**Background**

Farm machinery dealers and spraying contractors ask for a battery-powered crop spraying quadcopter for orchards, terraces and wet fields that a tractor can't enter. Two people bring it in a van, fill it at the field edge, change its battery after each flight, and rinse it at night. We plan 200 a year.

**Goals**

- Carry 50 litres of spray liquid and deliver at least 14 litres a minute.
- Hover for 0.12 h with a full tank, and have thrust of at least 1.2 times the full weight.
- Travel in a space 2.6 m long, 1.0 m wide and 0.9 m high. Making it ready must need no tools.
- Show the pilot how much liquid is left.
- Refuse to start if it isn't fully made ready for flight.
- Let a dealer take the liquid system out for cleaning with hand tools.

**Constraints**

- Mass with battery and empty tank: 65 kg at most, for two people to lift.
- The battery is a 68.4 V pack, 175 by 273.5 mm in plan, to suit our supplier's cases and chargers. Its height is open.
- It lands on stubble and ruts: at least 90 mm clear between its feet, and a 2 g landing with a full tank after a broken-off flight.
- It works outdoors at 0 to 40 °C, in rain, dust and drifting farm chemicals.
- Parts and labour: 6,500 euros at most, without the battery. Tooling has to pay back at 200 a year.
- We have a general engineering works with welding, machining and assembly. Regular suppliers cover castings, forgings, composites, sheet and tube work, plastics and rubber, springs, electronics, and surface treatment.

# The design

**1. What the full tank asks of the aircraft**

The tank holds 52 litres to the brim, so I carry 52 kg. My group budget for the empty aircraft is 51.4 kg, but the pieces come to about 57 kg. I therefore size everything at 109 kg, or 1,069 N: 267 N per rotor in hover. The hardest case for one arm is a rotor at full speed, 2,433 rpm, lifting 576 N.

**2. Rotor size follows from the hover time**

Four 1,422 mm rotors sweep 6.35 m². Ideal hover power is 1,069^1.5 / √(2 × 1.225 × 6.35) = 8.9 kW. At an assumed overall efficiency of 0.66 that is 13.4 kW. A 30 Ah pack holds 2.05 kWh; 80% of it lasts 0.122 h. With 1,100 mm rotors the power would rise to 17.3 kW and the time fall to 0.095 h, which fails.

Motor centres are 1,728 mm apart fore and aft and 1,596 mm across, which leaves more than 160 mm between tips.

**3. Direct drive, and a hub that rocks**

Torque goes with thrust: 36.2 × 267 / 576 = 16.8 N·m in hover, against a motor rated at 18 N·m and 36.2 N·m peak. At 45 rpm/V and 68.4 V it would run free at 3,078 rpm, enough for 2,433. A reducer would allow a smaller motor, but adds a wearing part in the spray.

Each hub teeters ±7° on a cross pin, so uneven lift rocks the blades instead of bending the shaft. Two 6004 bearings carry the shaft; the lower one takes the lift against a shoulder.

The motors lean 3° about their arms. In hover the side thrust gives 267 × sin 3° × 1.175 m = 16.4 N·m of yaw, in the same sense as the motor's 16.8 N·m. That nearly doubles yaw control.

**4. Arms that fold, with the leads left connected**

Spread, the aircraft is over 3 m each way. Detachable arms would fit the van, but power leads and hoses would be parted at every field. I fold each arm 135° about a vertical pin until it lies along the frame. The front arms stand 100 mm above the rear ones, so the 50 mm tubes pass with 50 mm between them.

- **Tube:** carbon fibre, 50 by 46 mm. At the mouth of its collar, 576 N × 685 mm / 3,480 mm³ = 113 MPa.
- **Hinge:** a 12 mm steel pin in 7075 lugs. The moment is 576 × 0.796 = 458 N·m; over 67.5 mm between lug centres it loads each lug with 6.8 kN.
- **Latch:** a toggle lever, 7° past centre, with a sprung trigger. An estimated 1 kN at 69 mm from the pin holds 69 N·m. Rotor torque and lean both press the arm on its stop, so the latch only has to resist gusts and handling.
- **Interlock:** on each arm one switch senses the arm out and another the link hooked and shut. They are in series and block arming.

**5. A tank that hangs through the frame**

The tank is about 540 mm high without its neck. On top of the frame, at 551 mm, it would break the 0.9 m limit. It hangs between the rails instead, with the lid at about 780 mm. The battery sits ahead of it and lifts out upward.

Three 100 kg load cells carry the tank and weigh the liquid. Three points share the load without shims. Tank, liquid and pumps come to about 60 kg; half of that on one cell weighs 60 kg in a 2 g landing. That would be 120% of a 50 kg cell's range, so I accept that the larger ones read the liquid less finely. Tapered pins guide the tank in, and one screw at each keeps it down.

**6. A bolted frame with one profile for its corners**

Rails and beams are 30 by 50 by 2 mm 6061 box. A welded frame would lose its temper at the corners and need straightening. Extruded posts grip the tubes in forks. Each tube takes about 340 N·m from an arm. On four sleeves at 17.7 mm radius that is 4.8 kN each, or 170 MPa on the two 7 mm holes in the tube walls.

The price aim decides the posts: one profile, cut and drilled in two hands, serves all four corners.

**7. Legs for ruts**

Two bent hoops of 28 by 2 mm 6063 tube make four feet, about 725 mm apart lengthwise. Between the feet each hoop arches to 100 mm clear. With the weight midway between the rotors, a rear leg carries 191 N at 281 mm from its socket: 54 N·m / 992 mm³ = 54 MPa, or 108 MPa at 2 g; the tube yields at about 170 MPa. In ruts one rear foot can hang free. The other then carries 382 N, which makes 216 MPa at 2 g: over yield, if I don't count on help from the crossbar. Crossbars tie left to right.

Folding sets the place of the rear feet, 466 mm aft of the frame's middle. With both front arms folded, the rear ones out and the battery away, I estimate the centre of mass at (12.3 × 380 + 13.6 × 770 − 18 × 30) / 43.9 = 333 mm aft. Feet at 380 mm would leave less than 50 mm, close to tipping.

**8. Spraying from discs**

A nozzle boom would have to fold too. Four spinning discs hang in pairs under the rear arms, on forks that turn a quarter for transport. Two 8 L/min pumps give 16 L/min. Throwing 4 L/min off a 62 mm disc at 12,000 rpm takes 0.067 kg/s × (39 m/s)² = 101 W, so I buy 150 W units.

**9. Leads and hoses through the hinge**

Power leads, signal leads and the rear hoses run through tube, knuckle, cradle and post. Four loose turns in each tube give the 71 mm that folding draws out. Two copper bars in the nose feed four 200 A plugs. Motor branches have no fuses, since a blown one would drop a rotor; controllers and pack limit the current.

**Making, at 200 a year**

- Corner posts, leg sockets, motor mounts, controller brackets, yokes: extruded, then machined.
- Cradles, knuckles, hubs, levers: milled 7075.
- Motor bases and caps: turned and milled 6061. Pins: turned 42CrMo4.
- Nose back plate, avionics tray and bus bars: laser cut.
- Tank: rotationally moulded HDPE, whose tool is cheap for its size.
- Clips, tees, forks, covers, lid: injection moulded. Walls need draft and blended corners.
- Bought: motor windings and magnets, bearings, blades in balanced pairs, carbon tubes, pumps, atomisers, controllers, sensors, battery, and the two transport straps, which the model leaves out.

**Assembly and service**

1. Bolt rails and beams into the posts, with the nose's back plate.
2. Add sockets, hoops, crossbars and radar.
3. Fit clips, load cells, battery socket, guides and catch.
4. Build the electronics on the open nose.
5. Fit hinges, bonded arms, controllers, latches, motors and rotors, then the forks.
6. Lower the finished tank, fit three keep screws, connect it.
7. Close the covers; slide in the battery.

For cleaning, the three screws, hoses and plugs free the tank with its pumps.

**Check against the brief**

| Target | Verdict |
|---|---|
| 50 litres | Met: 52 to the brim |
| 14 L/min | To be tested; pumps rated 16 |
| 0.12 h hover | To be tested; 0.122 h worked out, almost no reserve |
| Thrust 1.2 times weight | To be tested; about 1.4 estimated at the pack's 350 A, which it gives for 3 seconds |
| 2.6 × 1.0 × 0.9 m | Met with the blades laid along the arms: about 2.35 × 0.87 × 0.78 m. Nothing on the aircraft locks the rotors there, so two straps come in the box, one for each end, where the blades of two rotors point away from their arms. It ties the four tips together midway; with the rotor centres about 550 mm apart, that makes a triangle that can't swing. Two blades reach 2 × 711 = 1,422 mm at most, but open arms hold those centres 1,596 mm apart, so no arm can be latched until its strap is off |
| No tools | Met: levers, knobs and blades move by hand |
| Liquid left | To be tested, by calibrating the cells |
| No start unless ready | Missed in part: an open or unlatched arm blocks the start, but folded blades and turned forks aren't sensed. Both need sensors in the same series; how to read the blades on a standing rotor has to be worked out |
| Liquid system out with hand tools | Met for tank, pumps and flow meter; the hoses in the arms stay in and are flushed. The buyer must say whether that is enough |
| 65 kg | To be weighed; about 57 kg estimated |
| 175 × 273.5 mm, 68.4 V pack | Missed, and to be agreed with the supplier: the case keeps this plan, but its plug housing overhangs by 33 mm and its catch lug by 6 mm. Both must come inside it, with socket and catch to match; the pack grows taller |
| 90 mm clearance | Met: 100 mm under the hoops, 112 mm under the radar |
| 2 g landing | Missed in ruts: with one rear foot free, the other leg reaches 216 MPa and needs a thicker or stronger tube. On level ground, to be tested: half the tank's load at 2 g puts about 60 kg on a 100 kg load cell, within its range. Sockets and tees aren't proven and have to be tested |
| 0 to 40 °C, rain, chemicals | To be tested |
| 6,500 euros | Not costed; the shared post profile and the moulded tank serve it. Nor is it shown that the tooling pays back at 200 a year: parts, labour, the tank's tool, five extrusion dies and ten injection moulds have to be priced before release |

Weak spots:

- The aircraft can't fly on after losing a rotor. The flight controller therefore keeps it within 15 m of the ground, at 7 m/s at most, and inside a boundary 30 m from people; the crew steps back as far before take-off. A fall from 15 m takes √(2 × 15 / 9.81) = 1.75 s; with 1 s to stop the other motors it goes 2.75 × 7 = 19 m. Whether the rest is enough for wind and for the push of those motors has to be tested. A broken blade can fly farther. That hazard stays open: its range has to be worked out, and the 30 m or the blade's retention changed to suit.
- With both front arms folded, the rear ones out and the battery away, the centre of mass lies about 130 mm ahead of the rear feet and 540 mm up, so it tips on a slope of about 13°. Fold one side at a time, front arm first.
- The mass is nearly 6 kg over my budget.
- Swath and droplet size need field tests.

The model below doesn't yet have the sensors for blades and forks or the stronger rear legs, nor the battery's plug and lug inside its plan. These, the costing, the hazard of a broken blade and the buyer's answer on the hoses hold up its release.

design.py (build123d, millimetres) builds the pieces and their assembly, and ends with product, the parts list, where each made piece names the folder of its shop programs. Its other words: bodies: what moves as one, the first standing still; joins: how the copies of a body hold; joints: a tree, each at 0 in the pose drawn; stops: copies that meet at the end of a range; springs: their two ends; cables: drawn only; order: each copy with the way it comes from, and how far; show: about six seconds of the product at work; bends: pressed aside as the other moves; limbs: a latch, tab or flap that bends as part of its piece; carries: the load of its use; yearly: how many are made in a year; spec: the ratings, loads, sizes and flows of such a product; drives: what moves each axis; tools: tool points with their payload; balances: it walks, flies, swims or balances. Part 1 of 5:

FILE: design.py
"""Crop spraying quadcopter, 50 litres: four folding arms, teetering rotors, drop-in tank, four atomisers."""

from collections import namedtuple
from functools import cache
from math import asin, atan2, cos, degrees, dist, hypot, radians, sin, sqrt, tan

from build123d import *


# Aircraft sizes have x toward the nose, y to the left and z up from the ground; the nose points to the product's -y.
CRAFT = Rot(0, 0, -90)
BOTH = (1, -1)
X, Y, Z = Vector(1, 0, 0), Vector(0, 1, 0), Vector(0, 0, 1)
CUT = Mode.SUBTRACT
SIDE_VIEW = Plane.XZ  # sketches in x and z; its normal is -y

# A hole from its mouth: kind is "plain", "ream", "tap" (through), "blind ream", "blind tap", "blind" or "flat" (blind, with a flat floor).
Bore = namedtuple("Bore", "at along d depth kind", defaults=["plain"])
PITCH = {3: 0.5, 4: 0.7, 5: 0.8, 6: 1.0, 8: 1.25}
CORE = {3: 2.5, 4: 3.3, 5: 4.2, 6: 5.0, 8: 6.8}
CLEAR = {3: 3.4, 4: 4.5, 5: 5.5, 6: 6.6, 8: 9.0}
TAP_RUN_OUT, REAM_RUN_OUT = 3, 1  # drilled beyond a blind thread, in pitches, and beyond a blind reamed hole
DRAFT = 0.7
SLOPE = tan(radians(DRAFT))
SHUT_OFF = 3  # the lean of the edges of notches, where a mould shuts steel on steel
EDGE_BREAK = 0.4

# Frame
BOX_W, BOX_H, BOX_WALL = 30, 50, 2
BEAM_X, RAIL_Y, FRAME_Z = 280, 198, 526
RAIL_END, BEAM_END = 245, 175
FRAME_TOP, FRAME_BOTTOM = FRAME_Z + BOX_H / 2, FRAME_Z - BOX_H / 2
RAIL_IN, RAIL_OUT = RAIL_Y - BOX_W / 2, RAIL_Y + BOX_W / 2
BEAM_IN, BEAM_OUT = BEAM_X - BOX_W / 2, BEAM_X + BOX_W / 2
RAIL_BOLTS, BEAM_BOLTS, BOLT_RISE = (207, 222), (151, 166), 16
SHEAR_BORE, SHEAR_D, SHEAR_L = 5.2, 7, 38  # sleeves round the corner screws carry the arms' 340 N m without slip
SLEEVE_D, SLEEVE_HOLE = {4: 6, 6: 8}, {4: 6.1, 6: 8.1}  # spacers keep through screws from crushing the boxes
CHEEK_IN, CHEEK_OUT, CHEEK_PLAY = 10, 5, 0.3
FORK_RELIEF = (9, 0.5)  # length and depth at the root of each milled cheek
CHEEK_X, CHEEK_Y = 192, 142
COVER_SCREWS = ((293, 184), (252, 214))
CELL_X, CELL_SCREW, CELL_H, CELL_FOOT, BUTTON_IN, BUTTON_H = 30, 22, 18, 8, 8, 14
BUTTON_D, BUTTON_TIP, BUTTON_TAPER, KEEP_Z = 14, 6, 10, 6.5  # each cell's tapered pin leads the tank in, and has a cross hole for its keep screw
GUIDE_X, GUIDE_W, GUIDE_Y, GUIDE_T, GUIDE_Z = 199, 30, 122, 18, (392, 585)
GUIDE_SCREW_RISE, GUIDE_GRIP, GUIDE_LEAD = 7, 33, (5, 12)
LEAF_W, LEAF_T, LEAF_Z, LEAF_TAB, LEAF_FLARE, LEAF_R = 24, 0.6, (555, 613), 12, 25, 3  # the battery's catch
LEAF_SCREWS, LEAF_ROOT, PACK_LUG = (6, 561), 566, (13, 594, 606, 142.8)  # the lug's width, foot, top and reach
HARNESS_Y, HARNESS_Z, HARNESS_TAB = 176, 488, 1

# Arm hinge: x along the arm from the knuckle's face, y toward the side it folds to
KNUCKLE_AT, ARM_HEADING, ARM_STEP, ARM_LENGTH, FOLD = (348, 282), 45, 50, 730, 135
TUBE_D, TUBE_WALL, TUBE_ROOT, TUBE_TIP, GLUE_GAP = 50, 2, -30, 768, 0.1
HINGE, HINGE_D, SHIM = (-66, 24), 12, 1
KNUCKLE_H, KNUCKLE_EAR, KNUCKLE_SIDE, COLLAR_D, COLLAR_L, COLLAR_SCREW_X = 59, 10, -32, 58, 45, 28
RIB_FIELD, RIB_W, RIB_DEPTH, RIB_R = (-42, -4, 25), 4, 2, 2.7
CRADLE_H, CRADLE_BACK, CRADLE_WALL, CRADLE_R, CRADLE_CHAMFER = 74, -94, 8, 8.5, 4
CRADLE_SIDE = KNUCKLE_SIDE - CRADLE_WALL
CRADLE_END = -1  # clear of the knuckle's lug: the side wall alone stops the arm, and is the latch's spring
CRADLE_GAP = KNUCKLE_H + 2 * SHIM + 0.1
CRADLE_SCREWS = [(y, z) for y in (-23, 17) for z in (-17, 17)]
CABLE_WAY, POST_WAY, LINER_L, LINER_LIP = 30, 25, 8, 2
SENSOR_X = -48
POST_TOP = FRAME_Z + ARM_STEP + CRADLE_H / 2

# Toggle latch: it shuts 7 degrees past centre. The link is set 0.15 short (a turn and a half past snug) and locked by its nut.
HOOK_SEAT, HOOK_FACE, HOOK_TOP, HOOK_SLOT_FLOOR = (-14, -45), -12.5, -51.5, -40
LEVER_PIVOT, LEVER_LEAN, LEVER_CRANK, LEVER_L, LEVER_W, LEVER_T = (20, -47), 4, 30, 96.5, 30, 13
LEVER_GAP, LEVER_FORK, LEVER_NECK, LEVER_TAIL_W, LEVER_TAIL_T, LEVER_HEEL, LINK_PLAY = 22, 52, 48, 14, 6, 10, 0.8
LEVER_BRIDGE, LEVER_SLOT = 20, 8.6  # the lever bears its cross pin close beside the link
LUG_W, LUG_L, LUG_TOP, LUG_SHOULDER, LEVER_REST, LINK_SLOT = 21.6, 27, -53.5, -35.5, -38.7, 8.4
CROSS_PIN_D, LINK_AF, LINK_STUD, PIVOT_D = 8, 6, 10, 5
TRIGGER_X, TRIGGER_T, TRIGGER_PIN_D, TRIGGER_TURN = 42, 8, 4, 15  # a sprung trigger in the lever hooks behind a keeper on the knuckle
TRIGGER_SPRING, SPRING_X, SPRING_SEAT, SPRING_SUNK = (0.5, 5, 8, 15.5), 15, 8, 3  # wire, diameter, coils and free length
KEEPER_Y, KEEPER_D, KEEPER_L, KEEPER_SUNK = -33.5, 6, 35, 15
LATCH_SWITCH, LATCH_SWITCH_AT, LATCH_LEAD_D = (6.5, 10), (20, -40.5), 4  # it senses the link, which lies here only when hooked and shut
LINK_PIVOT = (LEVER_PIVOT[0] + LEVER_CRANK * cos(radians(LEVER_LEAN)), LEVER_PIVOT[1] + LEVER_CRANK * sin(radians(LEVER_LEAN)))
LINK_SPAN = dist(LINK_PIVOT, HOOK_SEAT)

# Arm tip: heights from the tube's axis
CLAMP_BORE, CLAMP_D, SLIT, CLAMP_LUG = 50.1, 56, 2, 8
BRACKET_LOCATOR, MOUNT_LOCATOR = 30, -26  # a screw into the tube's wall sets each clamp's place and roll
LEAD_PLUG, SIGNAL_PLUG, PLUG_SUNK = (10, 24), (8, 20), 8  # slim enough to be drawn through the arm
LEAD_PLUGS, SIGNAL_PLUG_AT = [(60, s * 5.2) for s in BOTH], (50.5, 0)
ESC_X, ESC_SIZE, ESC_FACE, ESC_SCREWS, ESC_EAR = 580, (140, 27, 70), -43, (38, 27.5), 10
BRACKET_L, BRACKET_H, BRACKET_WALL, BRACKET_FLANGE, BRACKET_PINCH, BRACKET_HOLE_STEP = 90, 66, 2.5, 6, -32.5, 12
LEAD_SLOT_X, HOSE_SLOT_X, TUBE_SLOT, WHIP_X = 638, 657, (22, 20, 7), 460
MOTOR_LEAN = 3
MOUNT_L, MOUNT_W, MOUNT_TOP, MOUNT_FLANGE, MOUNT_PAD, MOUNT_PINCH = 70, 88, 48, 4, 30.2, (20, -34)
MOTOR_SCREWS = [(sx * 26, sy * 38.5) for sx in BOTH for sy in BOTH]
POD_X, POD_W, POD_Z, POD_R, POD_WALL, POD_DRAFT, POD_SCREW_X = (-52, 58), 68, (-47, 44), 13, 2.2, 1, 6
POD_SCREW_Y = POD_W / 2 - (POD_SCREW_X - 2 - POD_X[0]) * tan(radians(POD_DRAFT))
POD_NOTCH, POD_SCALLOP = (MOUNT_L / 2 + 3, 23, 36), (70, 13)  # the notch's end, half its width there and its floor; the scallop's diameter and depth
LAMP_SLOT, LAMP_Z = (38, 10), 26

# Motor
MOTOR_D, BASE_FOOT_D, BASE_Z, BASE_FLOOR, BASE_TROUGH = 148, 106, (51, 59), 53.5, (53, 71)
VENTS, VENT_W, VENT_DEPTH, DRAIN_D, DRAIN_R = 12, 14, 3, 14, sum(BASE_TROUGH) / 2
SHAFT_D, BEARING_D, BEARING_W, BEARING_Z, RACE_D, LAND_D, BALL_D = 20, 42, 12, (58, 82), 27, 37, 6.35  # BEARING 6004, sealed, C3 play
WAVE_SPRING, WAVES = (35, 41, 0.5, 2), 4  # bore, diameter, strip and fitted height; it preloads the upper bearing
TOWER_D, STATOR_BORE, STATOR_D, STATOR_Z, SLOTS, POLES = 70, 50, 134, (69, 87), 36, 42
STATOR_DOWEL = Vector(30, 0, STATOR_Z[0]).rotate(Axis.Z, 22.5)
TOWER_TOP = BEARING_Z[1] + BEARING_W
RING_BORE, RING_Z, MAGNET_T = 142, (60, 98), 3.2
CAP_D, CAP_UNDER, CAP_TOP, CAP_SKIN, CAP_RIBS, CAP_RIB_W, CAP_POCKET = 166, 95, 107, 3, 6, 5, (32, 66)
CAP_SKIRT, FAN_OUTLETS, FAN_OUTLET_W, RING_SCREW_Z = 89, 12, 24, 93  # under the cap's rim
SHAFT_HEAD_D, SHAFT_HEAD_H, PRESS, JOURNAL_D = 26, 3, 0.04, SHAFT_D + 0.01  # journals k5

# Rotor
ROTOR_D, BLADE_PIVOT, BLADE_Z, CONING = 1422, 50, 140, 2
YOKE_L, YOKE_W, YOKE_SEAT, YOKE_SHOULDER, YOKE_CHEEK, YOKE_TOP = 60, 62, 113, 122, 38, 162
YOKE_SCREWS = [(sx * 21, sy * 12) for sx in BOTH for sy in BOTH]
TEETER_Z, TEETER_D, TEETER, BUFFER_X, BUFFER_H = 146, 8, 7, 22, 8
TEETER_BUSH = (10, 9.5, 15)  # diameter, length and flange to ISO 3547
HUB_W, HUB_Z, ROOT_W, ROOT_T, BLADE_PIN_D, ROOT_BUSH_D = 40, (123, 156), 46, 18, 10, 16
YOKE_GAP = HUB_W + 2 * SHIM + 0.2
YOKE_FLOOR = round(TEETER_Z - (TEETER_Z - HUB_Z[0]) / cos(radians(TEETER)) - YOKE_L / 2 * tan(radians(TEETER)), 1)  # its edges stop the hub behind the buffers
HUB_SLOT_FLOOR = BLADE_PIVOT - ROOT_W / 2 - 0.5
DISC_SPRING, DISC_SPRING_GAP = (11.2, 22.5, 0.6, 1.4), 1  # DIN 2093 C 22.5: 370 N, for 2 N m of drag on the blade
# distance from the pivot, leading edge, trailing edge, thickness, pitch angle, edge land
BLADE_ROWS = [(24, 22, -22, 16, 0, 10), (42, 23, -27, 13, 8, 4), (70, 26, -42, 10, 17, 2), (105, 31, -56, 8.4, 19, 1.6), (150, 32, -59, 7.6, 18.5, 1.6),
              (220, 31, -55, 6.9, 17, 1.6), (300, 29, -49, 6.2, 15, 1.6), (380, 26, -43, 5.5, 13.5, 1.6), (460, 23, -37, 4.8, 12, 1.6),
              (540, 19, -31, 4.1, 10.5, 1.6), (605, 15, -26, 3.5, 9.5, 1.6), (642, 11, -23, 3, 9, 1.6), (ROTOR_D / 2 - BLADE_PIVOT, 2, -21, 2.4, 8.5, 1.6)]
AEROFOIL = [(0, 0), (0.06, 0.5), (0.16, 0.86), (0.32, 1), (0.5, 0.9), (0.68, 0.66), (0.85, 0.34), (1, 0)]  # shares of the chord and of the thickness
# front left, front right, rear left, rear right: fore or aft, side, the rotor's angle to its arm, its teeter
CORNERS = [(1, 1, -96, 5), (1, -1, 92, 6), (-1, 1, -105, 3), (-1, -1, -97, 5)]

# Sleeve pins: diameter, grip, head diameter, head height, thread
HINGE_PIN = (HINGE_D, CRADLE_H, 17, 2.5, 6)
TEETER_PIN = (TEETER_D, YOKE_W, 13, 2.5, 5)
BLADE_PIN = (BLADE_PIN_D, HUB_Z[1] - HUB_Z[0], 24, 2.5, 6)
PIN_PLAY, PIN_THREAD, LEAD_IN = 0.05, 13, 0.5
PIN_SOCKET = {5: (4.05, 4.2), 6: (5.05, 5.2)}  # flats and pilot by thread: an ISO 2936 key holds the pin against its screw
PIN_SOCKET_DEPTH, PIN_PILOT_DEPTH = 3.5, 4.5

# Arm clip
CLIP_X, CLIP_W, CLIP_WALL, CLIP_WEB, CLIP_SCREWS, CLIP_LIP = (142, -162), 28, 4, 2.6, (8, -10), (22, 27)
CLIP_BARB = (10, 17.5, 6.3)  # foot, crest and height: the lower jaw springs, and rises at 40 degrees behind the tube

# Landing gear
LEG_D, LEG_WALL, LEG_SPLAY, WRAP = 28, 2, 10, 1.5
LEG_BEND = 63  # as tight as the tube bears
LEG_X, LEG_Y, KNEE_Z, ARCH_Z = 205, 212, 440, 114
FOOT_Z = LEG_D / 2 + WRAP
FOOT_DRAIN_D, FOOT_DRAIN_LEAN = 4, 30  # under each foot, turned inward so that the ground doesn't shut it
TOE_X, HEEL_ANGLE, TEE_Z = (347, -610), (60, 46), (224, 213)  # front, rear; the rear feet stand far enough aft for both front arms to be folded first
SOCKET_H, SOCKET_D, SOCKET_BOLT, SOCKET_BACK = 35, 38, 27, -9
BAR_D, BAR_WALL, BAR_SHORT = 25, 1.5, 18
TEE_WALL, TEE_SLEEVE, TEE_BRANCH, TEE_SCREWS, TEE_BOSS, TEE_GAP = 3.2, 44, 62, (0, 28, 52), 16.7, 0.3
TEE_GATE = (-20.6, -15)
HANGER_T, HANGER_RING, HANGER_EAR, HANGER_PINCH = 10, 37, 7, 22
RADAR_D, RADAR_L, RADAR_AT, RADAR_Y, RADAR_CIRCLE = 88, 104, (10, -66), -66, 30
CLAMP_Y, CLAMP_FACE, CLAMP_SCREWS = (57, 112), 12, (-30, -72)
PERFORATED_Y, PERFORATED_Z, PERFORATED_LIP, SHEET = (46, 164), (-24, -84), 22, 2

# Spray fork: heights from the tube's axis
STEM_D, STEM_COLLAR, SPIGOT_D, SPIGOT_END, GROOVE_D, GROOVE_W, KNOB_Z, STEM_DOWEL = 36, -43, 29, -88, 23, 6.3, -68, 12
FORK_STOW, INDEX_D, INDEX_FLOOR, GROOVE_CUTTER, GROOVE_SHORT = 90, 6.5, 9.5, 12, 8  # the knob's groove ends in a hole for work and one for folding
FORK_T, FORK_WALL, CROTCH_Z, ATOMISER_AT, ATOMISER_SPLAY, ATOMISER_D, ATOMISER_PAD, ATOMISER_SCREW = 25, 3, -160, (112, -185), 15, 44, 4, 16.5
ATOMISER_L, DISC_D, KNOB_BOSS, SPLITTER_AT = 60, 62, 24, (0, -30, -154)
SPLITTER_BOSS, SPLITTER_THREAD, SPLITTER_BARB = 9, 12, (18, 30)
FORK_BEVEL, FORK_BLEND, PAD_BLEND = 2.5, FORK_WALL / 2, 1.2  # the blend on the pads leaves room for the screws' heads

# Tank: outlines from the side (x, z), the front (half, y, z) and above (half, x, y), and the edge radius
TANK_WALL, SHOULDER_Z, HAUNCH_Z, SUMP_Z, TANK_BACK, RECESS_Y = 3.2, 586, 558, 185, -250, 112
BELLY_SLOPE = 12
BELLY = ((-110, SUMP_Z), (78, SUMP_Z + 188 * tan(radians(BELLY_SLOPE))))
FLANK = ((148, 258), (157, 400))
TANK_TOP = ([(-268, HAUNCH_Z), (82, HAUNCH_Z), (82, 655), (40, 722), (-268, 722), (-310, 675), (-310, 606)],
            [(174, HAUNCH_Z), (216, 606), (216, 668), (192, 704), (140, 722)], [(-310, 135), (-232, 216), (-18, 216), (60, 210), (82, 184)], 12)
TANK_BODY = ([(-205, SUMP_Z), *BELLY, (78, 470), (62, 570), (62, 640), (TANK_BACK, 640), (TANK_BACK, 275)],
             [(95, SUMP_Z), *FLANK, (157, 640)], [(TANK_BACK, 120), (-220, 157), (50, 157), (78, 130)], 14)
BEAD, BEAD_H, BEAD_FLANK = [(43, 282), (20, 530)], 5, 65  # half its outline from behind (y, z); raised, not sunk, so that the mould's halves draw
CELL_RECESS = (56, 68)  # half its width at the shoulder and at the haunch
TOP_FACET, BODY_FACET = ((-271, 175, 622), (-7, 7, -10)), ((-250, 120, 385), (-6, 5, -1))  # a point and the normal
SCOOP, SCOOP_Z = [(-270, 78), (-236, 112), (-216, 180), (-300, 180)], (392, 548)
RECESS = (-112, 8, 440)  # the floor's rear, front and top
NECK_AT, NECK_LEAN, NECK, NECK_R, NECK_EDGE, FILLER_D = (-192, 0, 745), BELLY_SLOPE, (140, 180), 40, 5.5, 100
LID, LID_R, LID_Z, LID_WALL, COLLAR_Z, COLLAR_FLOOR = (156, 196), 48, (7.3, 18), 2.5, (-6, 7), (1, 4)
LID_HINGE, LID_EAR_X, LID_EAR, LID_PIN_L, LID_DISH = (104, LID_Z[0]), 22.6, 3.5, 60, 1
CATCH_W, CATCH_T, CATCH_END, CATCH_TAB, CATCH_WINDOW, BARB_W, BARB_H = 28, 1.8, -12, 11, 17, 12, 1.1
CATCH_Y = -LID[1] / 2 - 0.3
COLLAR_GASKET, COLLAR_SQUEEZE, COLLAR_FOOT_D = (FILLER_D + 2, FILLER_D + 14, 6), 2.2, 13  # thick and narrow: it follows the moulded deck and hardly bows the collar
DECK_SEAT_D, DECK_SEAT_DEPTH = COLLAR_GASKET[1], COLLAR_GASKET[2] - COLLAR_SQUEEZE - COLLAR_FLOOR[0]  # sunk round the filler; its flank of 45 degrees centres that gasket
FILLER_SCREWS = [(sx * 40, sy * 60) for sx in BOTH for sy in BOTH]
OUTLET_X, OUTLET_D, SUMP_THREAD, SUMP_END = -155, 25, 50, -15
TANK_POCKET, TANK_INSERT_L = (8, 12.5, 2), 11  # diameter, depth and floor radius of the moulded blind pockets for the inserts: the wall stays closed
TANK_SLOT = (9, 6)  # what is screwed to the tank has this room for the scatter of its shrinkage
PAD_SIZE, PAD_SCREW, PAD_SCREW_IN = (88, 34, 3), 20, 5
PAD_BOSS, PAD_SOCKET, PAD_LEAD = (24, 12), (14.4, 19.4), 2  # the sockets are slots toward the middle, so that the tank can grow
PUMP_X, PUMP_Y, PUMP_Z, PUMP_EAR, PUMP_PORT = -50, 140, (266, 328, 412), (33, 338, 372), 26
METER_X, METER_SCREW, METER_PORT, HOSE_NUT = 15, 42, (20, -20), 15.5

# Nose
PLATE_X, PLATE_T, GASKET_T, GASKET_W = BEAM_OUT + CHEEK_OUT, 4, 3, 5
GASKET_SQUEEZE = 1  # closed-cell foam, too soft to bow the plate
NOSE_BACK, NOSE_FRONT, NOSE_Z, NOSE_WALL, NOSE_SKIRT, VISOR_Y = 230, 416, 534, 3, 1.4, (54, 140)
PLATE_FACE = PLATE_X + PLATE_T
NOSE_BLEND, BOSS_BLEND, REBATE_BLEND = NOSE_WALL / 2, 0.7, 0.5  # between its walls, at the roots of bosses and ribs, and beside the gasket
NOSE_WINGS = ([(NOSE_BACK, 452), (379, 452), (402, 490), (402, 585), (370, 616), (NOSE_BACK, 616)],
              [(129, 461), (149, 481), (149, 587), (129, 607)], [(NOSE_BACK, 157), (305, 157), (374, 126), (402, 36)], 12)
NOSE_RIDGE = ([(NOSE_BACK, 441), (392, 441), (NOSE_FRONT, 485), (NOSE_FRONT, 630), (NOSE_BACK, 630)], [(46, 451), (46, 622)], [(NOSE_BACK, 50), (NOSE_FRONT, 50)], 10)
NOSE_EARS = ([(NOSE_BACK, 490), (334, 490), (334, 585), (NOSE_BACK, 585)], [(178, 497), (178, 578)], [(NOSE_BACK, 184), (310, 184), (334, 156)], 6)
NOSE_SCREWS = [(sy * 114, NOSE_Z + sz * 60) for sy in BOTH for sz in BOTH]  # a straight driver reaches them between the battery's guides
NOSE_PANEL, NOSE_PANEL_DEPTH = (35, 496, 611), 0.7  # half width, foot and top
CAMERA_Z, CAMERA_D, HEADLAMP_Z, HEADLAMP_D = 535, 54, 594, 16
GROMMET_Y, GROMMET_Z, MIDDLE_GROMMET_Z, GROMMET_HOLE, GROMMET_BORE = 112, (575.5, 492.5), 488, 22, 19
STUD_Y, STUD_Z, BUS_RISE, BUS_SIZE, BUS_STAND, INSULATOR_Y, PLUG_Y = 15, 564, 18, (176, 16, 4), 12, 35, (78, -78, 54, -54)
GROMMETS, STUDS = [*((s * GROMMET_Y, z) for s in BOTH for z in GROMMET_Z), (0, MIDDLE_GROMMET_Z)], [(s * STUD_Y, STUD_Z) for s in BOTH]
BUS_X = PLATE_FACE + BUS_STAND
TRAY_STAND, TRAY_T, TRAY_SIZE, TRAY_POSTS = 40, 3, (254, 86), [(sy * 120, NOSE_Z + sz * 15) for sy in BOTH for sz in BOTH]
TRAY_X = PLATE_FACE + TRAY_STAND
BOARD_SIZE, BOARD_T, BOARD_Y, BOARD_STAND = (72, 80), 1.6, 70, 6
BOARD_HOLES = [(sx * 31.5, sy * 35.5) for sx in BOTH for sy in BOTH]
BOARD_X = TRAY_X + TRAY_T + BOARD_STAND
SIGNAL_SOCKETS = {**{f"motor {k + 1}": (15 * k - 22.5, 26) for k in range(4)}, **{f"arm {k + 1}": (15 * k - 22.5, 14) for k in range(4)},
                  "radar": (-22.5, -22), "camera": (-7.5, -22), "lamp": (7.5, -22), "supply": (22.5, -22), "controller": (0, -33), "battery": (0, 35)}
SPRAY_SOCKETS = {**{name: (15 * k - 22.5, 24) for k, name in enumerate(("fork 2", "pump 2", "pump 1", "fork 1"))}, "supply": (0, -3),
                 **{name: (15 * k - 22.5, -22) for k, name in enumerate(("cell 1", "cell 2", "cell 3", "meter"))}, "controller": (0, -33)}
MODULE_Z = 519
SPRAY_SUPPLY, AVIONICS_SUPPLY = ((0, MODULE_Z), (80, 32, 24), 45), ((56, 486), (52, 26, 14), 31)  # place, case and half the screws' span
FUSE_Y, FUSE = 24, (12, 14, 16)
COVER_WALL, COVER_BEVEL, ANTENNA_AT = 2.5, 14, (237, 175)
COVER_BLEND = COVER_WALL / 2  # in the corners; their backs are one wall rounder
COVER_PLAN = [(105, 178), (185, 178, COVER_BLEND), (215, 149), (297, 149), (297, 174, COVER_BLEND), (308, 186), (256, 238), (150, 238), (105, 220)]
COVER_NOTCH, COVER_NOTCH_PLAY = [(RAIL_END, BEAM_END), (320, BEAM_END), (320, 236), (263, 236), (RAIL_END, 218)], 5.5  # round the post, with its play at the rim
BATTERY, BATTERY_X, BATTERY_TOP = (175, 273.5, 165), 174.5, 612
BATTERY_SOCKET, CONTACT_X, CONTACT_W, CONTACT_H, STRAP_T, STUD_START = (32, 96, 26), (-12, -8), 22, 18, 4, 6
DATA_PINS = (-14, -4, 32, 44, 12)  # their shroud's plan and height


# ---------------------------------------------------------------- features

def outline(points):
    """A face through corners (x, y) or (x, y, radius)."""
    turn = sum(a[0] * b[1] - a[1] * b[0] for a, b in zip(points, [*points[1:], points[0]]))
    face = Face(Wire.make_polygon([p[:2] for p in (points if turn > 0 else points[::-1])]))
    for x, y, r in (p for p in points if len(p) > 2):
        face = face.fillet_2d(r, [face.vertices().sort_by_distance((x, y, 0))[0]])
    return face


def oblong(x0, x1, y0, y1, r=0):
    return outline([(x, y, r) if r else (x, y) for x, y in ((x0, y0), (x1, y0), (x1, y1), (x0, y1))])


def centred(w, h, r=0):
    return oblong(-w / 2, w / 2, -h / 2, h / 2, r)


def shrunk(face, by):
    return Face(face.outer_wire().offset_2d(-by, Kind.INTERSECTION)) if by else face


def about_x(half):
    return [*half, *((p[0], -p[1], *p[2:]) for p in half[::-1])]


def about_y(half):
    return [*half, *((-p[0], *p[1:]) for p in half[::-1])]


def prism(face, start, end, plane=Plane.XY, mode=Mode.ADD, taper=0):
    """Extrudes a sketch from start to end along the plane's normal."""
    extrude(plane.offset(start) * face, abs(end - start), dir=plane.z_dir * (1 if end > start else -1), taper=taper, mode=mode)


def block(x0, x1, y0, y1, z0, z1, r=0, mode=Mode.ADD):
    prism(oblong(x0, x1, y0, y1, r), z0, z1, mode=mode)


def rod(d, at, along, length, mode=Mode.ADD):
    add(Solid.make_cylinder(d / 2, length, Plane(at, z_dir=along)), mode=mode)


def turned(profile, mode=Mode.ADD):
    """Revolves corners (diameter, z) about z."""
    revolve(SIDE_VIEW * outline([(p[0] / 2, *p[1:]) for p in profile]), Axis.Z, mode=mode)


def drill(holes):
    cutters = []
    for h in holes:
        mouth = Plane(Vector(h.at), z_dir=h.along)
        if h.kind == "blind tap":
            deep, r = h.depth + TAP_RUN_OUT * PITCH[h.d], CORE[h.d] / 2
            section = outline([(0, 0), (h.d / 2, 0), (h.d / 2, h.depth), (r, h.depth), (r, deep), (0, deep + r * tan(radians(31)))])
            cutters.append(mouth * Solid.revolve(SIDE_VIEW * section, 360, Axis.Z))
        elif h.kind == "blind ream":
            deep, r = h.depth + REAM_RUN_OUT, h.d / 2
            section = outline([(0, 0), (r + LEAD_IN, 0), (r, LEAD_IN), (r, h.depth), (r - 0.1, h.depth), (r - 0.1, deep), (0, deep + r * tan(radians(20)))])
            cutters.append(mouth * Solid.revolve(SIDE_VIEW * section, 360, Axis.Z))
        elif h.kind == "blind":
            section = outline([(0, 0), (h.d / 2, 0), (h.d / 2, h.depth), (0, h.depth + h.d / 2 * tan(radians(31)))])
            cutters.append(mouth * Solid.revolve(SIDE_VIEW * section, 360, Axis.Z))
        elif h.kind == "ream":
            r = h.d / 2
            section = outline([(0, 0), (r + LEAD_IN, 0), (r, LEAD_IN), (r, h.depth - LEAD_IN), (r + LEAD_IN, h.depth), (0, h.depth)])
            cutters.append(mouth * Solid.revolve(SIDE_VIEW * section, 360, Axis.Z))
        else:
            cutters.append(Solid.make_cylinder(h.d / 2, h.depth, mouth))
    if cutters:
        add(cutters, mode=CUT)


def faceted(side, front, plan, radius, inset=0, draft=0, facet=None):
    """The body common to three outlines, with all edges rounded, less a skin of inset; with draft it narrows forward; a facet bevels a corner on each side."""
    core_of = lambda points: shrunk(outline(points), radius)
    with BuildPart() as core:
        prism(core_of(about_y(front)), min(side)[0], max(side)[0], Plane.YZ, taper=draft)
        prism(core_of(side), -1000, 1000, SIDE_VIEW, Mode.INTERSECT)
        prism(core_of(about_x(plan)), -1000, 1000, mode=Mode.INTERSECT)
        for s in BOTH if facet else ():
            at, normal = (Vector(x, s * y, z) for x, y, z in facet)
            split(bisect_by=Plane(at, z_dir=normal).offset(-radius), keep=Keep.BOTTOM)
        offset(amount=radius - inset, kind=Kind.ARC)
    return core.part


def creases(part, hollow):
    """The sharp edges of a part: its inside corners, or its outside ones."""
    sides = {}
    for face in part.faces():
        for edge in face.edges():
            sides.setdefault(edge, []).append(face.normal_at(edge @ 0.5))
    return [edge for edge, (a, *b) in sides.items() if b and a.get_angle(b[0]) > 10 and part.is_inside(edge @ 0.5 + (a - b[0]).normalized() * 0.05) == hollow]


def fin(profile, x, thickness, parting):
    """A rib drawn in y and z that thins both ways from the mould's parting."""
    with BuildPart() as rib:
        prism(outline(profile), x - thickness, x + thickness, Plane.YZ)
        flanks = about_y([(thickness / 2 - abs(z) * SLOPE, parting + z) for z in (-30, 0, 30)])
        prism(outline([(x + u, z) for u, z in flanks]), -200, 200, SIDE_VIEW, Mode.INTERSECT)
    return rib.part


def facing(at, up):
    """The place of a screw, nut or washer whose axis points up."""
    return Plane(at, z_dir=up).location


def spot(place, *at):
    return (place * Pos(*at)).position


ARM_PLAN = Pos(*KNUCKLE_AT) * Rot(0, 0, ARM_HEADING)


def in_plan(x, y):
    """A point of the front left arm, seen from above on the aircraft."""
    return tuple(spot(ARM_PLAN, x, y, 0))[:2]


# ---------------------------------------------------------------- frame

def sleeved(thread, at, along, across):
    """The holes of a through screw whose spacer goes in by the first wall and bears on the second."""
    return [Bore(at, along, SLEEVE_HOLE[thread], BOX_WALL), Bore(Vector(at) + along * across, -along, CLEAR[thread], BOX_WALL)]


RAIL_HOLES = [
    *(Bore((s * x, BOX_W / 2, z * BOLT_RISE), -Y, SHEAR_D, BOX_W) for s in BOTH for x in RAIL_BOLTS for z in BOTH),
    *(hole for x, end in zip(CLIP_X, BOTH) for s in BOTH for hole in sleeved(4, (x + s * CLIP_SCREWS[0], BOX_W / 2, -end * CLIP_SCREWS[1]), -Y, BOX_W)),
    *(hole for end in BOTH for s in BOTH for hole in sleeved(6, (end * LEG_X + s * SOCKET_BOLT, 0, -BOX_H / 2), Z, BOX_H)),
    *(hole for s in BOTH for hole in sleeved(4, (CELL_X + s * CELL_SCREW, 0, BOX_H / 2), -Z, BOX_H))]
BEAM_HOLES = [
    *(Bore((BOX_W / 2, s * y, z * BOLT_RISE), -X, SHEAR_D, BOX_W) for s in BOTH for y in BEAM_BOLTS for z in BOTH),
    *(hole for s in BOTH for hole in sleeved(4, (0, s * CELL_SCREW, BOX_H / 2), -Z, BOX_H))]


def box_tube(plane, end, holes):
    with BuildPart() as tube:
        with BuildSketch(plane):
            Rectangle(BOX_W, BOX_H)
            Rectangle(BOX_W - 2 * BOX_WALL, BOX_H - 2 * BOX_WALL, mode=CUT)
        extrude(amount=end, both=True)
        drill(holes)
    return tube.part


def make_side_rail():
    return box_tube(Plane.YZ, RAIL_END - CHEEK_PLAY, RAIL_HOLES)


def make_cross_beam():
    return box_tube(SIDE_VIEW, BEAM_END - CHEEK_PLAY, BEAM_HOLES)


POST_ORIGIN = Vector(BEAM_X, RAIL_Y, FRAME_Z)


def post_section(side, stock=0):
    """An extrusion with a fork for the rail, a fork for the beam and a slanted face for the cradle; stock is left in the forks for milling."""
    rail_in, rail_out, beam_in, beam_out = RAIL_IN - CHEEK_IN, RAIL_OUT + CHEEK_OUT, BEAM_IN - CHEEK_IN, BEAM_OUT + CHEEK_OUT
    left, right, (long, deep) = in_plan(CRADLE_BACK, 26), in_plan(CRADLE_BACK, CRADLE_SIDE), FORK_RELIEF
    cheek = lambda tip, root, face, s: [(tip, face + s * stock), (root - long, face + s * stock), (root - long, face - s * deep), (root, face - s * deep)]
    fork = lambda tip, root, inner, outer: cheek(tip, root, inner, 1) + cheek(tip, root, outer + CHEEK_PLAY, -1)[::-1]
    skin = [(CHEEK_X, rail_in), *fork(CHEEK_X, RAIL_END, RAIL_IN, RAIL_OUT), (CHEEK_X, rail_out),
            (left[0] - left[1] + rail_out, rail_out), left, right, (beam_out, right[1] - right[0] + beam_out), (beam_out, CHEEK_Y),
            *(p[::-1] for p in fork(CHEEK_Y, BEAM_END, BEAM_IN, BEAM_OUT)[::-1]), (beam_in, CHEEK_Y), (beam_in, rail_in - 3), (beam_in - 3, rail_in)]
    void = [(*in_plan(CRADLE_BACK - 5, 9), 3), (*in_plan(CRADLE_BACK - 5, -15), 3), (*in_plan(CRADLE_BACK - 35, -15), 3), (RAIL_END + 5, BEAM_END + 5, 3), (*in_plan(CRADLE_BACK - 35, 9), 3)]
    with BuildSketch() as section:
        for points, mode in ((skin, Mode.ADD), (void, CUT)):
            add(outline([(p[0] - BEAM_X, side * (p[1] - RAIL_Y), *p[2:]) for p in points]), mode=mode)
    return section.sketch


def post_holes(side):
    inward = -X.rotate(Axis.Z, ARM_HEADING)
    holes = [Bore((BEAM_X, BEAM_END, FRAME_Z + ARM_STEP), Y, POST_WAY, 56)]
    for z in (FRAME_Z + s * BOLT_RISE for s in BOTH):
        for x, y in zip(RAIL_BOLTS, BEAM_BOLTS):
            holes += [Bore((x, RAIL_OUT + CHEEK_OUT, z), -Y, SHEAR_D, SHEAR_L + CHEEK_PLAY, "blind"), Bore((x, RAIL_IN - CHEEK_IN, z), Y, 5, CHEEK_IN, "tap"),
                      Bore((BEAM_OUT + CHEEK_OUT, y, z), -X, SHEAR_D, SHEAR_L + CHEEK_PLAY, "blind"), Bore((BEAM_IN - CHEEK_IN, y, z), X, 5, CHEEK_IN, "tap")]
    holes += [Bore((GUIDE_X, RAIL_IN - CHEEK_IN, FRAME_Z + s * GUIDE_SCREW_RISE), Y, 5, CHEEK_IN, "tap") for s in BOTH]
    holes += [Bore((*in_plan(CRADLE_BACK, y), FRAME_Z + ARM_STEP + z), inward, 6, 14, "blind tap") for y, z in CRADLE_SCREWS]
    holes += [Bore((x, y, POST_TOP), -Z, 4, 9, "blind tap") for x, y in COVER_SCREWS]
    handed = lambda v: Vector(v.X, side * v.Y, v.Z)
    return [h._replace(at=handed(Vector(h.at) - POST_ORIGIN), along=handed(h.along)) for h in holes]


def corner_post(side):
    with BuildPart() as post:
        prism(post_section(side), -BOX_H / 2, POST_TOP - FRAME_Z)
        block(-100, RAIL_END - BEAM_X, -100, 100, BOX_H / 2, 100, mode=CUT)
        block(-100, 100, -side * 100, side * (BEAM_END - RAIL_Y), BOX_H / 2, 100, mode=CUT)
        drill(post_holes(side))
    return post.part


def make_corner_post_a():
    return corner_post(1)


def make_corner_post_b():
    return corner_post(-1)


GUIDE_REACH = RAIL_IN - CHEEK_IN - GUIDE_Y
GUIDE_OUTLINE = [(0, GUIDE_Z[0] - FRAME_Z, 2), (GUIDE_T, GUIDE_Z[0] - FRAME_Z, 2), (GUIDE_T, -60, 10), (GUIDE_REACH, -22), (GUIDE_REACH, 22), (GUIDE_T, 22, 7),
                 (GUIDE_T, GUIDE_Z[1] - FRAME_Z, 2), (4, GUIDE_Z[1] - FRAME_Z), (0, GUIDE_Z[1] - FRAME_Z - GUIDE_LEAD[1])]
GUIDE_HOLES = [Bore((0, 0, s * GUIDE_SCREW_RISE), Y, d, depth, kind) for s in BOTH
               for d, depth, kind in ((10, GUIDE_REACH - GUIDE_GRIP, "flat"), (CLEAR[5], GUIDE_REACH, "plain"))]
GUIDE_RELIEFS = [Bore((sx * (RAIL_BOLTS[0] - GUIDE_X), GUIDE_REACH, sz * BOLT_RISE), -Y, 7, 3, "flat") for sx in BOTH for sz in BOTH]
GUIDE_CABLE_WAY = Bore((GUIDE_W / 2, 27, -27), -X, 20, GUIDE_W)
GUIDE_LEAF_HOLES = [Bore((s * LEAF_SCREWS[0], GUIDE_T, LEAF_SCREWS[1] - FRAME_Z), -Y, 4, 11, "blind tap") for s in BOTH]


def guide_wedge(top, play=0):
    """A guide from the side: its top finds the battery's groove, and seats it fore and aft."""
    across, down = GUIDE_LEAD
    return outline(about_y([(GUIDE_W / 2 + play, top - 300), (GUIDE_W / 2 + play, top - down * (1 + play / across)), (GUIDE_W / 2 - across, top)]))


def make_battery_guide():
    with BuildPart() as guide:
        prism(outline(GUIDE_OUTLINE), -GUIDE_W / 2, GUIDE_W / 2, Plane.YZ)
        prism(guide_wedge(GUIDE_Z[1] - FRAME_Z), 0, -GUIDE_REACH, SIDE_VIEW, Mode.INTERSECT)
        drill([*GUIDE_HOLES, *GUIDE_RELIEFS, GUIDE_CABLE_WAY, *GUIDE_LEAF_HOLES])
    return guide.part


def leaf_openings():
    """The window for the pack's lug, and the screw holes."""
    wide, foot, top, _ = PACK_LUG
    with BuildSketch() as openings:
        add(oblong(-wide / 2 - 1.5, wide / 2 + 1.5, foot, top + 0.3, 1))
        with Locations(*((s * LEAF_SCREWS[0], LEAF_SCREWS[1]) for s in BOTH)):
            Circle(CLEAR[4] / 2)
    return openings.sketch


def make_battery_catch():
    """A leaf on the guide's outer face, y = 0; the pack's lug pushes it aside, and a thumb on its tab frees it."""
    low, knee = LEAF_Z
    along, inner = Vector(sin(radians(LEAF_FLARE)), cos(radians(LEAF_FLARE))), knee - LEAF_T * tan(radians(LEAF_FLARE / 2))
    tip = Vector(0, knee) + along * LEAF_TAB
    with BuildPart() as leaf:
        prism(outline([(0, low), (LEAF_T, low), (LEAF_T, inner, LEAF_R), (tip.X + LEAF_T * along.Y, tip.Y - LEAF_T * along.X), (tip.X, tip.Y), (0, knee, LEAF_R + LEAF_T)]), -LEAF_W / 2, LEAF_W / 2, Plane.YZ)
        prism(leaf_openings(), 0, -LEAF_T, SIDE_VIEW, CUT)
    return leaf.part


CLIP_REACH = in_plan(*HINGE)[1] + HINGE[1] - RAIL_OUT
CLIP_ROOT = CLIP_REACH - (TUBE_D + CLIP_WALL) / 2
CLIP_RIBS = [(4, 2, 20), (20, 2, 27)]  # height, start and end
CLIP_HOLES = [Bore((s * CLIP_SCREWS[0], 0, CLIP_SCREWS[1]), Y, CLEAR[4], CLIP_WALL) for s in BOTH]


def clip_body():
    """A foot, a strut and a round jaw, tied by a thin web and its ribs."""
    r, w, y, z = TUBE_D / 2, CLIP_WALL, CLIP_REACH, ARM_STEP
    flare = lambda top: [(y + 10, top, 10), (y + CLIP_LIP[0] - 2, top + 2, 1)]
    barb = lambda bottom: [(y + CLIP_BARB[0], bottom, 8), (y + CLIP_BARB[1], bottom + CLIP_BARB[2], 3), (y + CLIP_LIP[1], bottom, 0.8)]
    upper, lower = [*flare(z + r + w), *flare(z + r)[::-1], (y - r, z + r, r - 0.5)], [(y - r, z - r, r - 0.5), *barb(z - r), *barb(z - r - w)[::-1]]
    strut = lambda u, below: (u, 26 - below + u * (z + r + w - 26) / (y - 15))
    with BuildPart() as clip:
        prism(outline([(0, -22), strut(0, 0), (*strut(y - 15, 0), 24), *upper, *lower, (y - r - w, z - r - w, r + 2), (y - r - w, z + 6, 20), strut(y - r - 0.6, w), strut(w, w), (w, -22)]),
              0, CLIP_W / 2, Plane.YZ, taper=DRAFT)
        prism(outline([(1, -21.5), strut(1, 1), strut(y - r - 1, 1), (y - r - 1, z + 2), (y - r - w - 2, z + 2), (y - r - w - 4, 16), (12, -21.5)]), 0, CLIP_WEB / 2, Plane.YZ)
        for level, start, end in CLIP_RIBS:
            prism(oblong(start, end, level - 1.2, level + 1.2), 0, CLIP_W / 2 - 1, Plane.YZ, taper=DRAFT)
        mirror(about=Plane.YZ)
    return clip.part


def make_arm_clip():
    with BuildPart() as clip:
        add(clip_body())
        drill(CLIP_HOLES)
    return clip.part


COVER_RIM = FRAME_TOP + 0.3


def cover_body(inset):
    with BuildPart() as body:
        prism(shrunk(outline(COVER_PLAN), inset), COVER_RIM, POST_TOP + COVER_WALL - inset, taper=DRAFT)
        rim = body.edges().group_by(Axis.Z)[-1]
        chamfer([e for e in rim if e.center().X < 135 or e.center().Y > 230], COVER_BEVEL - 0.6 * inset)
        fillet([e for e in creases(body.part, hollow=False) if e.center().Z > COVER_RIM + 1], COVER_BLEND + COVER_WALL - inset)
    return body.part


def cover_notches():
    """For the post and for the cables; they widen toward the rim."""
    with BuildPart() as notches:
        prism(shrunk(outline(COVER_NOTCH), -COVER_NOTCH_PLAY), COVER_RIM, POST_TOP, taper=SHUT_OFF)
        prism(oblong(BEAM_IN - 2, BEAM_OUT - 4, 140, 160), COVER_RIM, POST_TOP - 18, taper=SHUT_OFF)  # cable way
    return notches.part


def cover_room():
    """What the core forms: the inside, the notches and the holes."""
    with BuildPart() as room:
        add([cover_body(COVER_WALL), cover_notches()])
        for d, (x, y) in (*((CLEAR[4], at) for at in COVER_SCREWS), (12.2, ANTENNA_AT)):
            rod(d, (x, y, POST_TOP), Z, COVER_WALL)
    return room.part


def corner_cover(side):
    with BuildPart() as cover:
        add(cover_body(0))
        add(cover_room(), mode=CUT)
    with BuildPart() as handed:
        add(cover.part.moved(Pos(-POST_ORIGIN)))
        if side < 0:
            mirror(about=SIDE_VIEW, mode=Mode.REPLACE)
    return handed.part


def make_corner_cover_left():
    return corner_cover(1)


def make_corner_cover_right():
    return corner_cover(-1)


# ---------------------------------------------------------------- arm hinge and latch

CRADLE_PLAN = [(CRADLE_BACK, CRADLE_SIDE), (CRADLE_END, CRADLE_SIDE), (CRADLE_END, KNUCKLE_SIDE), (-40, KNUCKLE_SIDE, 10), (-52, 37, 12), (-71, 37, 12), (CRADLE_BACK, 23)]
CRADLE_RELIEF = (20, 3.5)  # beyond this y the gap's corners are tighter, to pass the folded knuckle
CRADLE_PIN_HOLE = Bore((*HINGE, CRADLE_H / 2), -Z, HINGE_D, CRADLE_H, "ream")
CRADLE_SEAT = Bore((*HOOK_SEAT, LEVER_W / 2), -Z, CROSS_PIN_D, LEVER_W)
CRADLE_SENSOR_HOLE = Bore((SENSOR_X, CRADLE_SIDE, 0), Y, 8, CRADLE_WALL, "tap")
CRADLE_BACK_HOLES = [Bore((CRADLE_BACK, 0, 0), X, POST_WAY, CRADLE_WALL), *(Bore((CRADLE_BACK, y, z), X, CLEAR[6], CRADLE_WALL) for y, z in CRADLE_SCREWS)]


def cradle_gap(r=CRADLE_R):
    return outline(about_x([(CRADLE_BACK + CRADLE_WALL, CRADLE_GAP / 2, r), (12, CRADLE_GAP / 2, r)]))


def hook_slot():
    return outline(about_x([(HOOK_FACE - 5, LINK_SLOT / 2, 3.5), (8, LINK_SLOT / 2, 3.5)]))


def make_hinge_cradle():
    with BuildPart() as cradle:
        prism(outline(CRADLE_PLAN), -CRADLE_H / 2, CRADLE_H / 2)
        chamfer(cradle.edges().filter_by(Axis.X).group_by(Axis.Y)[0], CRADLE_CHAMFER)
        prism(cradle_gap(), -KNUCKLE_SIDE, -50, SIDE_VIEW, CUT)
        prism(cradle_gap(CRADLE_RELIEF[1]), -CRADLE_RELIEF[0], -50, SIDE_VIEW, CUT)
        block(HOOK_FACE, CRADLE_END, HOOK_TOP, CRADLE_SIDE, -LEVER_W / 2, LEVER_W / 2)
        prism(hook_slot(), -HOOK_SLOT_FLOOR, -HOOK_TOP, SIDE_VIEW, CUT)
        drill([CRADLE_PIN_HOLE, CRADLE_SEAT, CRADLE_SENSOR_HOLE, *CRADLE_BACK_HOLES])
    return cradle.part


KNUCKLE_BACK, KNUCKLE_FLANK = HINGE[0] - KNUCKLE_EAR, HINGE[1] + KNUCKLE_EAR
KNUCKLE_PLAN = [(0, KNUCKLE_SIDE), (0, KNUCKLE_FLANK), (KNUCKLE_BACK, KNUCKLE_FLANK, KNUCKLE_EAR), (KNUCKLE_BACK, -20), (HINGE[0] + 2, KNUCKLE_SIDE)]
KNUCKLE_PIN_HOLE = Bore((*HINGE, KNUCKLE_H / 2), -Z, HINGE_D, KNUCKLE_H, "ream")
KNUCKLE_PIVOT_HOLE = Bore((*LEVER_PIVOT, LUG_W / 2), -Z, PIVOT_D - 0.02, LUG_W, "ream")
KNUCKLE_SCREW_HOLES = [Bore((COLLAR_SCREW_X, 0, s * COLLAR_D / 2), Z * -s, 4, 5, "tap") for s in BOTH]
KNUCKLE_MAGNET_HOLE = Bore((SENSOR_X, KNUCKLE_SIDE, 0), Y, 6.1, 3.2, "flat")
KNUCKLE_KEEPER_HOLE = Bore((COLLAR_L, KEEPER_Y, 0), -X, KEEPER_D - 0.02, KEEPER_SUNK, "blind ream")
KNUCKLE_SWITCH_HOLES = [Bore((LATCH_SWITCH_AT[0], LEVER_REST, 0), Y, LATCH_SWITCH[0] + 0.1, LATCH_SWITCH_AT[1] + LATCH_SWITCH[1] - LEVER_REST, "flat"),
                        Bore((LATCH_SWITCH_AT[0], LEVER_REST, 0), Y, LATCH_LEAD_D, -LEVER_REST - TUBE_D / 2)]


def rib_pockets():
    """Four shallow pockets that leave a cross of ribs."""
    x0, x1, y = RIB_FIELD
    corners, middle = [(x0, -y), (x1, -y), (x1, y), (x0, y)], ((x0 + x1) / 2, 0)
    wires = [outline([a, b, middle]).outer_wire() for a, b in zip(corners, corners[1:] + corners[:1])]
    return [Face(w.offset_2d(-RIB_W / 2 - RIB_R, Kind.INTERSECTION).offset_2d(RIB_R)) for w in wires]


def collar_section(top=LUG_TOP):
    with BuildSketch() as section:
        Circle(COLLAR_D / 2)
        add(oblong(top, 0, -LEVER_W / 2, LEVER_W / 2))
        fillet(section.vertices().filter_by(lambda v: top + 1 < v.X < 0), 6.5)
    return section.sketch

def make_arm_knuckle():
    with BuildPart() as knuckle:
        prism(outline(KNUCKLE_PLAN), -KNUCKLE_H / 2, KNUCKLE_H / 2)
        prism(collar_section(), 0, LUG_L, Plane.YZ)
        prism(collar_section(LEVER_REST), LUG_L, COLLAR_L, Plane.YZ)  # the shut lever lies on this pad
        block(0, LUG_L, LUG_TOP, LEVER_REST, -LINK_SLOT / 2, LINK_SLOT / 2, mode=CUT)
        for s in BOTH:
            block(0, COLLAR_L, LUG_TOP, LUG_SHOULDER, s * LUG_W / 2, s * LEVER_W, mode=CUT)  # the open lever's heels land on these shoulders
        rod(TUBE_D + 2 * GLUE_GAP, (TUBE_ROOT, 0, 0), X, COLLAR_L - TUBE_ROOT, CUT)
        chamfer(knuckle.faces().sort_by(Axis.X)[-1].inner_wires()[0].edges(), LEAD_IN)
        rod(CABLE_WAY, (KNUCKLE_BACK, 0, 0), X, -KNUCKLE_BACK, CUT)
        for pocket in rib_pockets():
            for s in BOTH:
                prism(pocket, s * KNUCKLE_H / 2, s * (KNUCKLE_H / 2 - RIB_DEPTH), mode=CUT)
            prism(pocket, -KNUCKLE_FLANK, RIB_DEPTH - KNUCKLE_FLANK, SIDE_VIEW, CUT)
        drill([KNUCKLE_PIN_HOLE, KNUCKLE_PIVOT_HOLE, KNUCKLE_MAGNET_HOLE, KNUCKLE_KEEPER_HOLE, *KNUCKLE_SWITCH_HOLES, *KNUCKLE_SCREW_HOLES])
    return knuckle.part


def sleeve_pin_profile(d, grip, head_d, head_h, thread):
    """From the tapped tip to the top of the head, which bears on z = 0."""
    shank = d - PIN_PLAY
    return [(shank - 2 * LEAD_IN, -grip), (shank, LEAD_IN - grip), (shank, 0), (head_d, 0), (head_d, head_h - LEAD_IN), (head_d - 2 * LEAD_IN, head_h)]


def sleeve_pin(d, grip, head_d, head_h, thread):
    flats, pilot = PIN_SOCKET[thread]
    with BuildPart() as pin:
        turned([(0, -grip), *sleeve_pin_profile(d, grip, head_d, head_h, thread), (0, head_h)])
        drill([Bore((0, 0, -grip), Z, thread, PIN_THREAD, "blind tap"), Bore((0, 0, head_h), -Z, pilot, PIN_PILOT_DEPTH, "blind")])
        with BuildSketch(Plane.XY.offset(head_h)):
            RegularPolygon(flats / 2, 6, major_radius=False)
        extrude(amount=-PIN_SOCKET_DEPTH, mode=CUT)
    return pin.part


def make_hinge_pin():
    return sleeve_pin(*HINGE_PIN)


def make_teeter_pin():
    return sleeve_pin(*TEETER_PIN)


def make_blade_pin():
    return sleeve_pin(*BLADE_PIN)


LEVER_PLAN = about_x([(LEVER_FORK, LEVER_SLOT / 2, 3.5), (LEVER_BRIDGE, LEVER_SLOT / 2), (LEVER_BRIDGE, LEVER_GAP / 2, 4.5), (-LEVER_HEEL, LEVER_GAP / 2), (-LEVER_HEEL, LEVER_W / 2),
                      (LEVER_NECK, LEVER_W / 2, 6), (LEVER_NECK + 16, LEVER_TAIL_W / 2, 8), (LEVER_L, LEVER_TAIL_W / 2, 4)])
LEVER_HOLES = [Bore((0, 0, LEVER_W / 2), -Z, PIVOT_D + 0.1, LEVER_W), Bore((LEVER_CRANK + LINK_PLAY / 2, 0, LEVER_W / 2), -Z, CROSS_PIN_D + LINK_PLAY, LEVER_W),
               Bore((TRIGGER_X, 0, LEVER_W / 2), -Z, TRIGGER_PIN_D - 0.02, LEVER_W, "ream")]
LEVER_SPRING_HOLE = Bore((TRIGGER_X + SPRING_X, LEVER_TAIL_T - LEVER_T / 2, 0), -Y, TRIGGER_SPRING[1] + 0.5, SPRING_SUNK, "flat")
SPRING_FOOT = LEVER_SPRING_HOLE.at[1] - SPRING_SUNK


def make_latch_lever():
    with BuildPart() as lever:
        prism(outline(LEVER_PLAN), -LEVER_T / 2, LEVER_T / 2, SIDE_VIEW)
        block(LEVER_NECK, LEVER_L, LEVER_TAIL_T - LEVER_T / 2, LEVER_T, -LEVER_W, LEVER_W, mode=CUT)
        drill([*LEVER_HOLES, LEVER_SPRING_HOLE])
    return lever.part


TRIGGER_HOLE = Bore((0, 0, TRIGGER_T), -Z, TRIGGER_PIN_D + 0.1, TRIGGER_T)


def trigger_outline():
    """About its pin, with x along the lever and y toward the tube."""
    horn = [(-4.5, -4, 3), (-3, -14, 1.5), (1.5, -14, 1.5), (3.5, -9.5, 1)]
    rest = [(14, -9.5, 1), (14, -LEVER_T / 2), (4.5, -LEVER_T / 2), (4.5, 0, 2)]
    spring_arm = [(SPRING_X - 3.2, SPRING_SEAT - 2), (SPRING_X - 3, SPRING_SEAT), (SPRING_X + 3, SPRING_SEAT), (SPRING_X + 3.5, 5), (20.5, 5), (20.5, 11.5, 1), (9, 11.5, 1)]
    tooth = [(9, 17.6, 1), (4.6, 17.6), (1.2, 14.4), (1.2, 13.8), (4.6, 13.8), (4.6, 6.5), (-4.5, 6.5, 3)]
    return outline(horn + rest + spring_arm + tooth)


def make_latch_trigger():
    with BuildPart() as trigger:
        prism(trigger_outline(), 0, TRIGGER_T)
        drill([TRIGGER_HOLE])
    return trigger.part


def make_trigger_spring():
    wire, d, _, _ = TRIGGER_SPRING
    return ring(d - 2 * wire, d, SPRING_SEAT - SPRING_FOOT)


# The link's studs, toward the lever and toward the hook: way, thread, relief, end. Their pitches differ, so that a turn of the link sets the latch by 0.1.
LINK_STUDS, RELIEF_W = ((1, 4, 3.1, LINK_SPAN / 2 + 4), (-1, 5, 3.9, LINK_SPAN / 2 + 8.5)), 1.6
LINK_SHOULDER = LINK_SPAN / 2 - LINK_STUD


def latch_pin_hole(thread):
    return Bore((CROSS_PIN_D / 2, 0, 0), -X, thread, CROSS_PIN_D, "tap")


def latch_pin(thread):
    with BuildPart() as pin:
        Cylinder(CROSS_PIN_D / 2, LEVER_W)
        chamfer(pin.edges().filter_by(GeomType.CIRCLE), LEAD_IN)
        drill([latch_pin_hole(thread)])
    return pin.part


def make_cross_pin():
    return latch_pin(LINK_STUDS[0][1])


def make_hook_pin():
    return latch_pin(LINK_STUDS[1][1])


def make_latch_link():
    with BuildPart() as link:
        with BuildSketch():
            RegularPolygon(LINK_AF / 2, 6, major_radius=False)
        extrude(amount=LINK_SHOULDER, both=True)
        for s, d, relief, end in LINK_STUDS:
            stud = [(0, LINK_SHOULDER), (relief, LINK_SHOULDER), (relief, LINK_SHOULDER + RELIEF_W), (d, LINK_SHOULDER + RELIEF_W), (d, end - LEAD_IN), (d - 2 * LEAD_IN, end), (0, end)]
            turned([(across, s * z) for across, z in stud])
    return link.part


# ---------------------------------------------------------------- arm tip

def bracket_section(bore=CLAMP_BORE):
    h, w = BRACKET_H / 2, BRACKET_WALL
    with BuildSketch() as section:
        Circle(CLAMP_D / 2)
        add(oblong(BRACKET_PINCH - 5.5, 0, -CLAMP_LUG, CLAMP_LUG, 1.5))
        for s, web in ((1, 3), (-1, 8)):
            add(outline([(ESC_FACE, s * h, 1), (web, s * h, 2), (web, s * 20), (-web, s * 20), (-web, s * (h - w), 1), (ESC_FACE + BRACKET_FLANGE, s * (h - w)),
                         (ESC_FACE + BRACKET_FLANGE, s * (h - 11), 1), (ESC_FACE, s * (h - 11), 1)]))
        Circle(bore / 2, mode=CUT)
    return section.sketch


BRACKET_PINCH_X = [s * 2 * BRACKET_HOLE_STEP for s in BOTH]
BRACKET_HOLES = [
    *(Bore((k * BRACKET_HOLE_STEP, BRACKET_PINCH, BRACKET_H / 2), -Z, 7.5, BRACKET_WALL) for k in range(-3, 4)),
    *(Bore((x, BRACKET_PINCH, CLAMP_LUG), -Z, CLEAR[4], CLAMP_LUG - SLIT / 2) for x in BRACKET_PINCH_X),
    *(Bore((x, BRACKET_PINCH, -SLIT / 2), -Z, 4, CLAMP_LUG - SLIT / 2, "tap") for x in BRACKET_PINCH_X),
    *(Bore((sx * ESC_SCREWS[0], ESC_FACE, sz * ESC_SCREWS[1]), Y, 4, BRACKET_FLANGE, "tap") for sx in BOTH for sz in BOTH),
    *(Bore((s * STEM_DOWEL, 0, -BRACKET_H / 2), Z, 5.1, 9) for s in BOTH),
    Bore((0, 0, -BRACKET_H / 2), Z, 6, 9, "tap"), Bore((BRACKET_LOCATOR, 0, -BRACKET_H / 2), Z, 4, 9, "tap")]
BRACKET_BORE = Bore((BRACKET_L / 2, 0, 0), -X, CLAMP_BORE, BRACKET_L, "ream")


def make_controller_bracket():
    with BuildPart() as bracket:
        prism(bracket_section(), -BRACKET_L / 2, BRACKET_L / 2, Plane.YZ)
        block(-BRACKET_L, BRACKET_L, ESC_FACE, 0, -SLIT / 2, SLIT / 2, mode=CUT)
        drill([BRACKET_BORE, *BRACKET_HOLES])
    return bracket.part


def mount_section(bore=CLAMP_BORE):
    with BuildSketch() as section:
        Circle(CLAMP_D / 2)
        add(oblong(-MOUNT_W / 2, MOUNT_W / 2, MOUNT_TOP - MOUNT_FLANGE, MOUNT_TOP, 1))
        add(oblong(-MOUNT_PAD, MOUNT_PAD, -6, 6, 1))
        add(oblong(-CLAMP_LUG, CLAMP_LUG, MOUNT_PINCH[1] - 6, 0, 1.5))
        for s in BOTH:
            add(oblong(s * 19, s * 22, 10, MOUNT_TOP - 1))
        fillet(section.vertices().filter_by(lambda v: 18 < abs(v.X) < 23 and v.Y > 12), 1.5)
        Circle(bore / 2, mode=CUT)
    return section.sketch
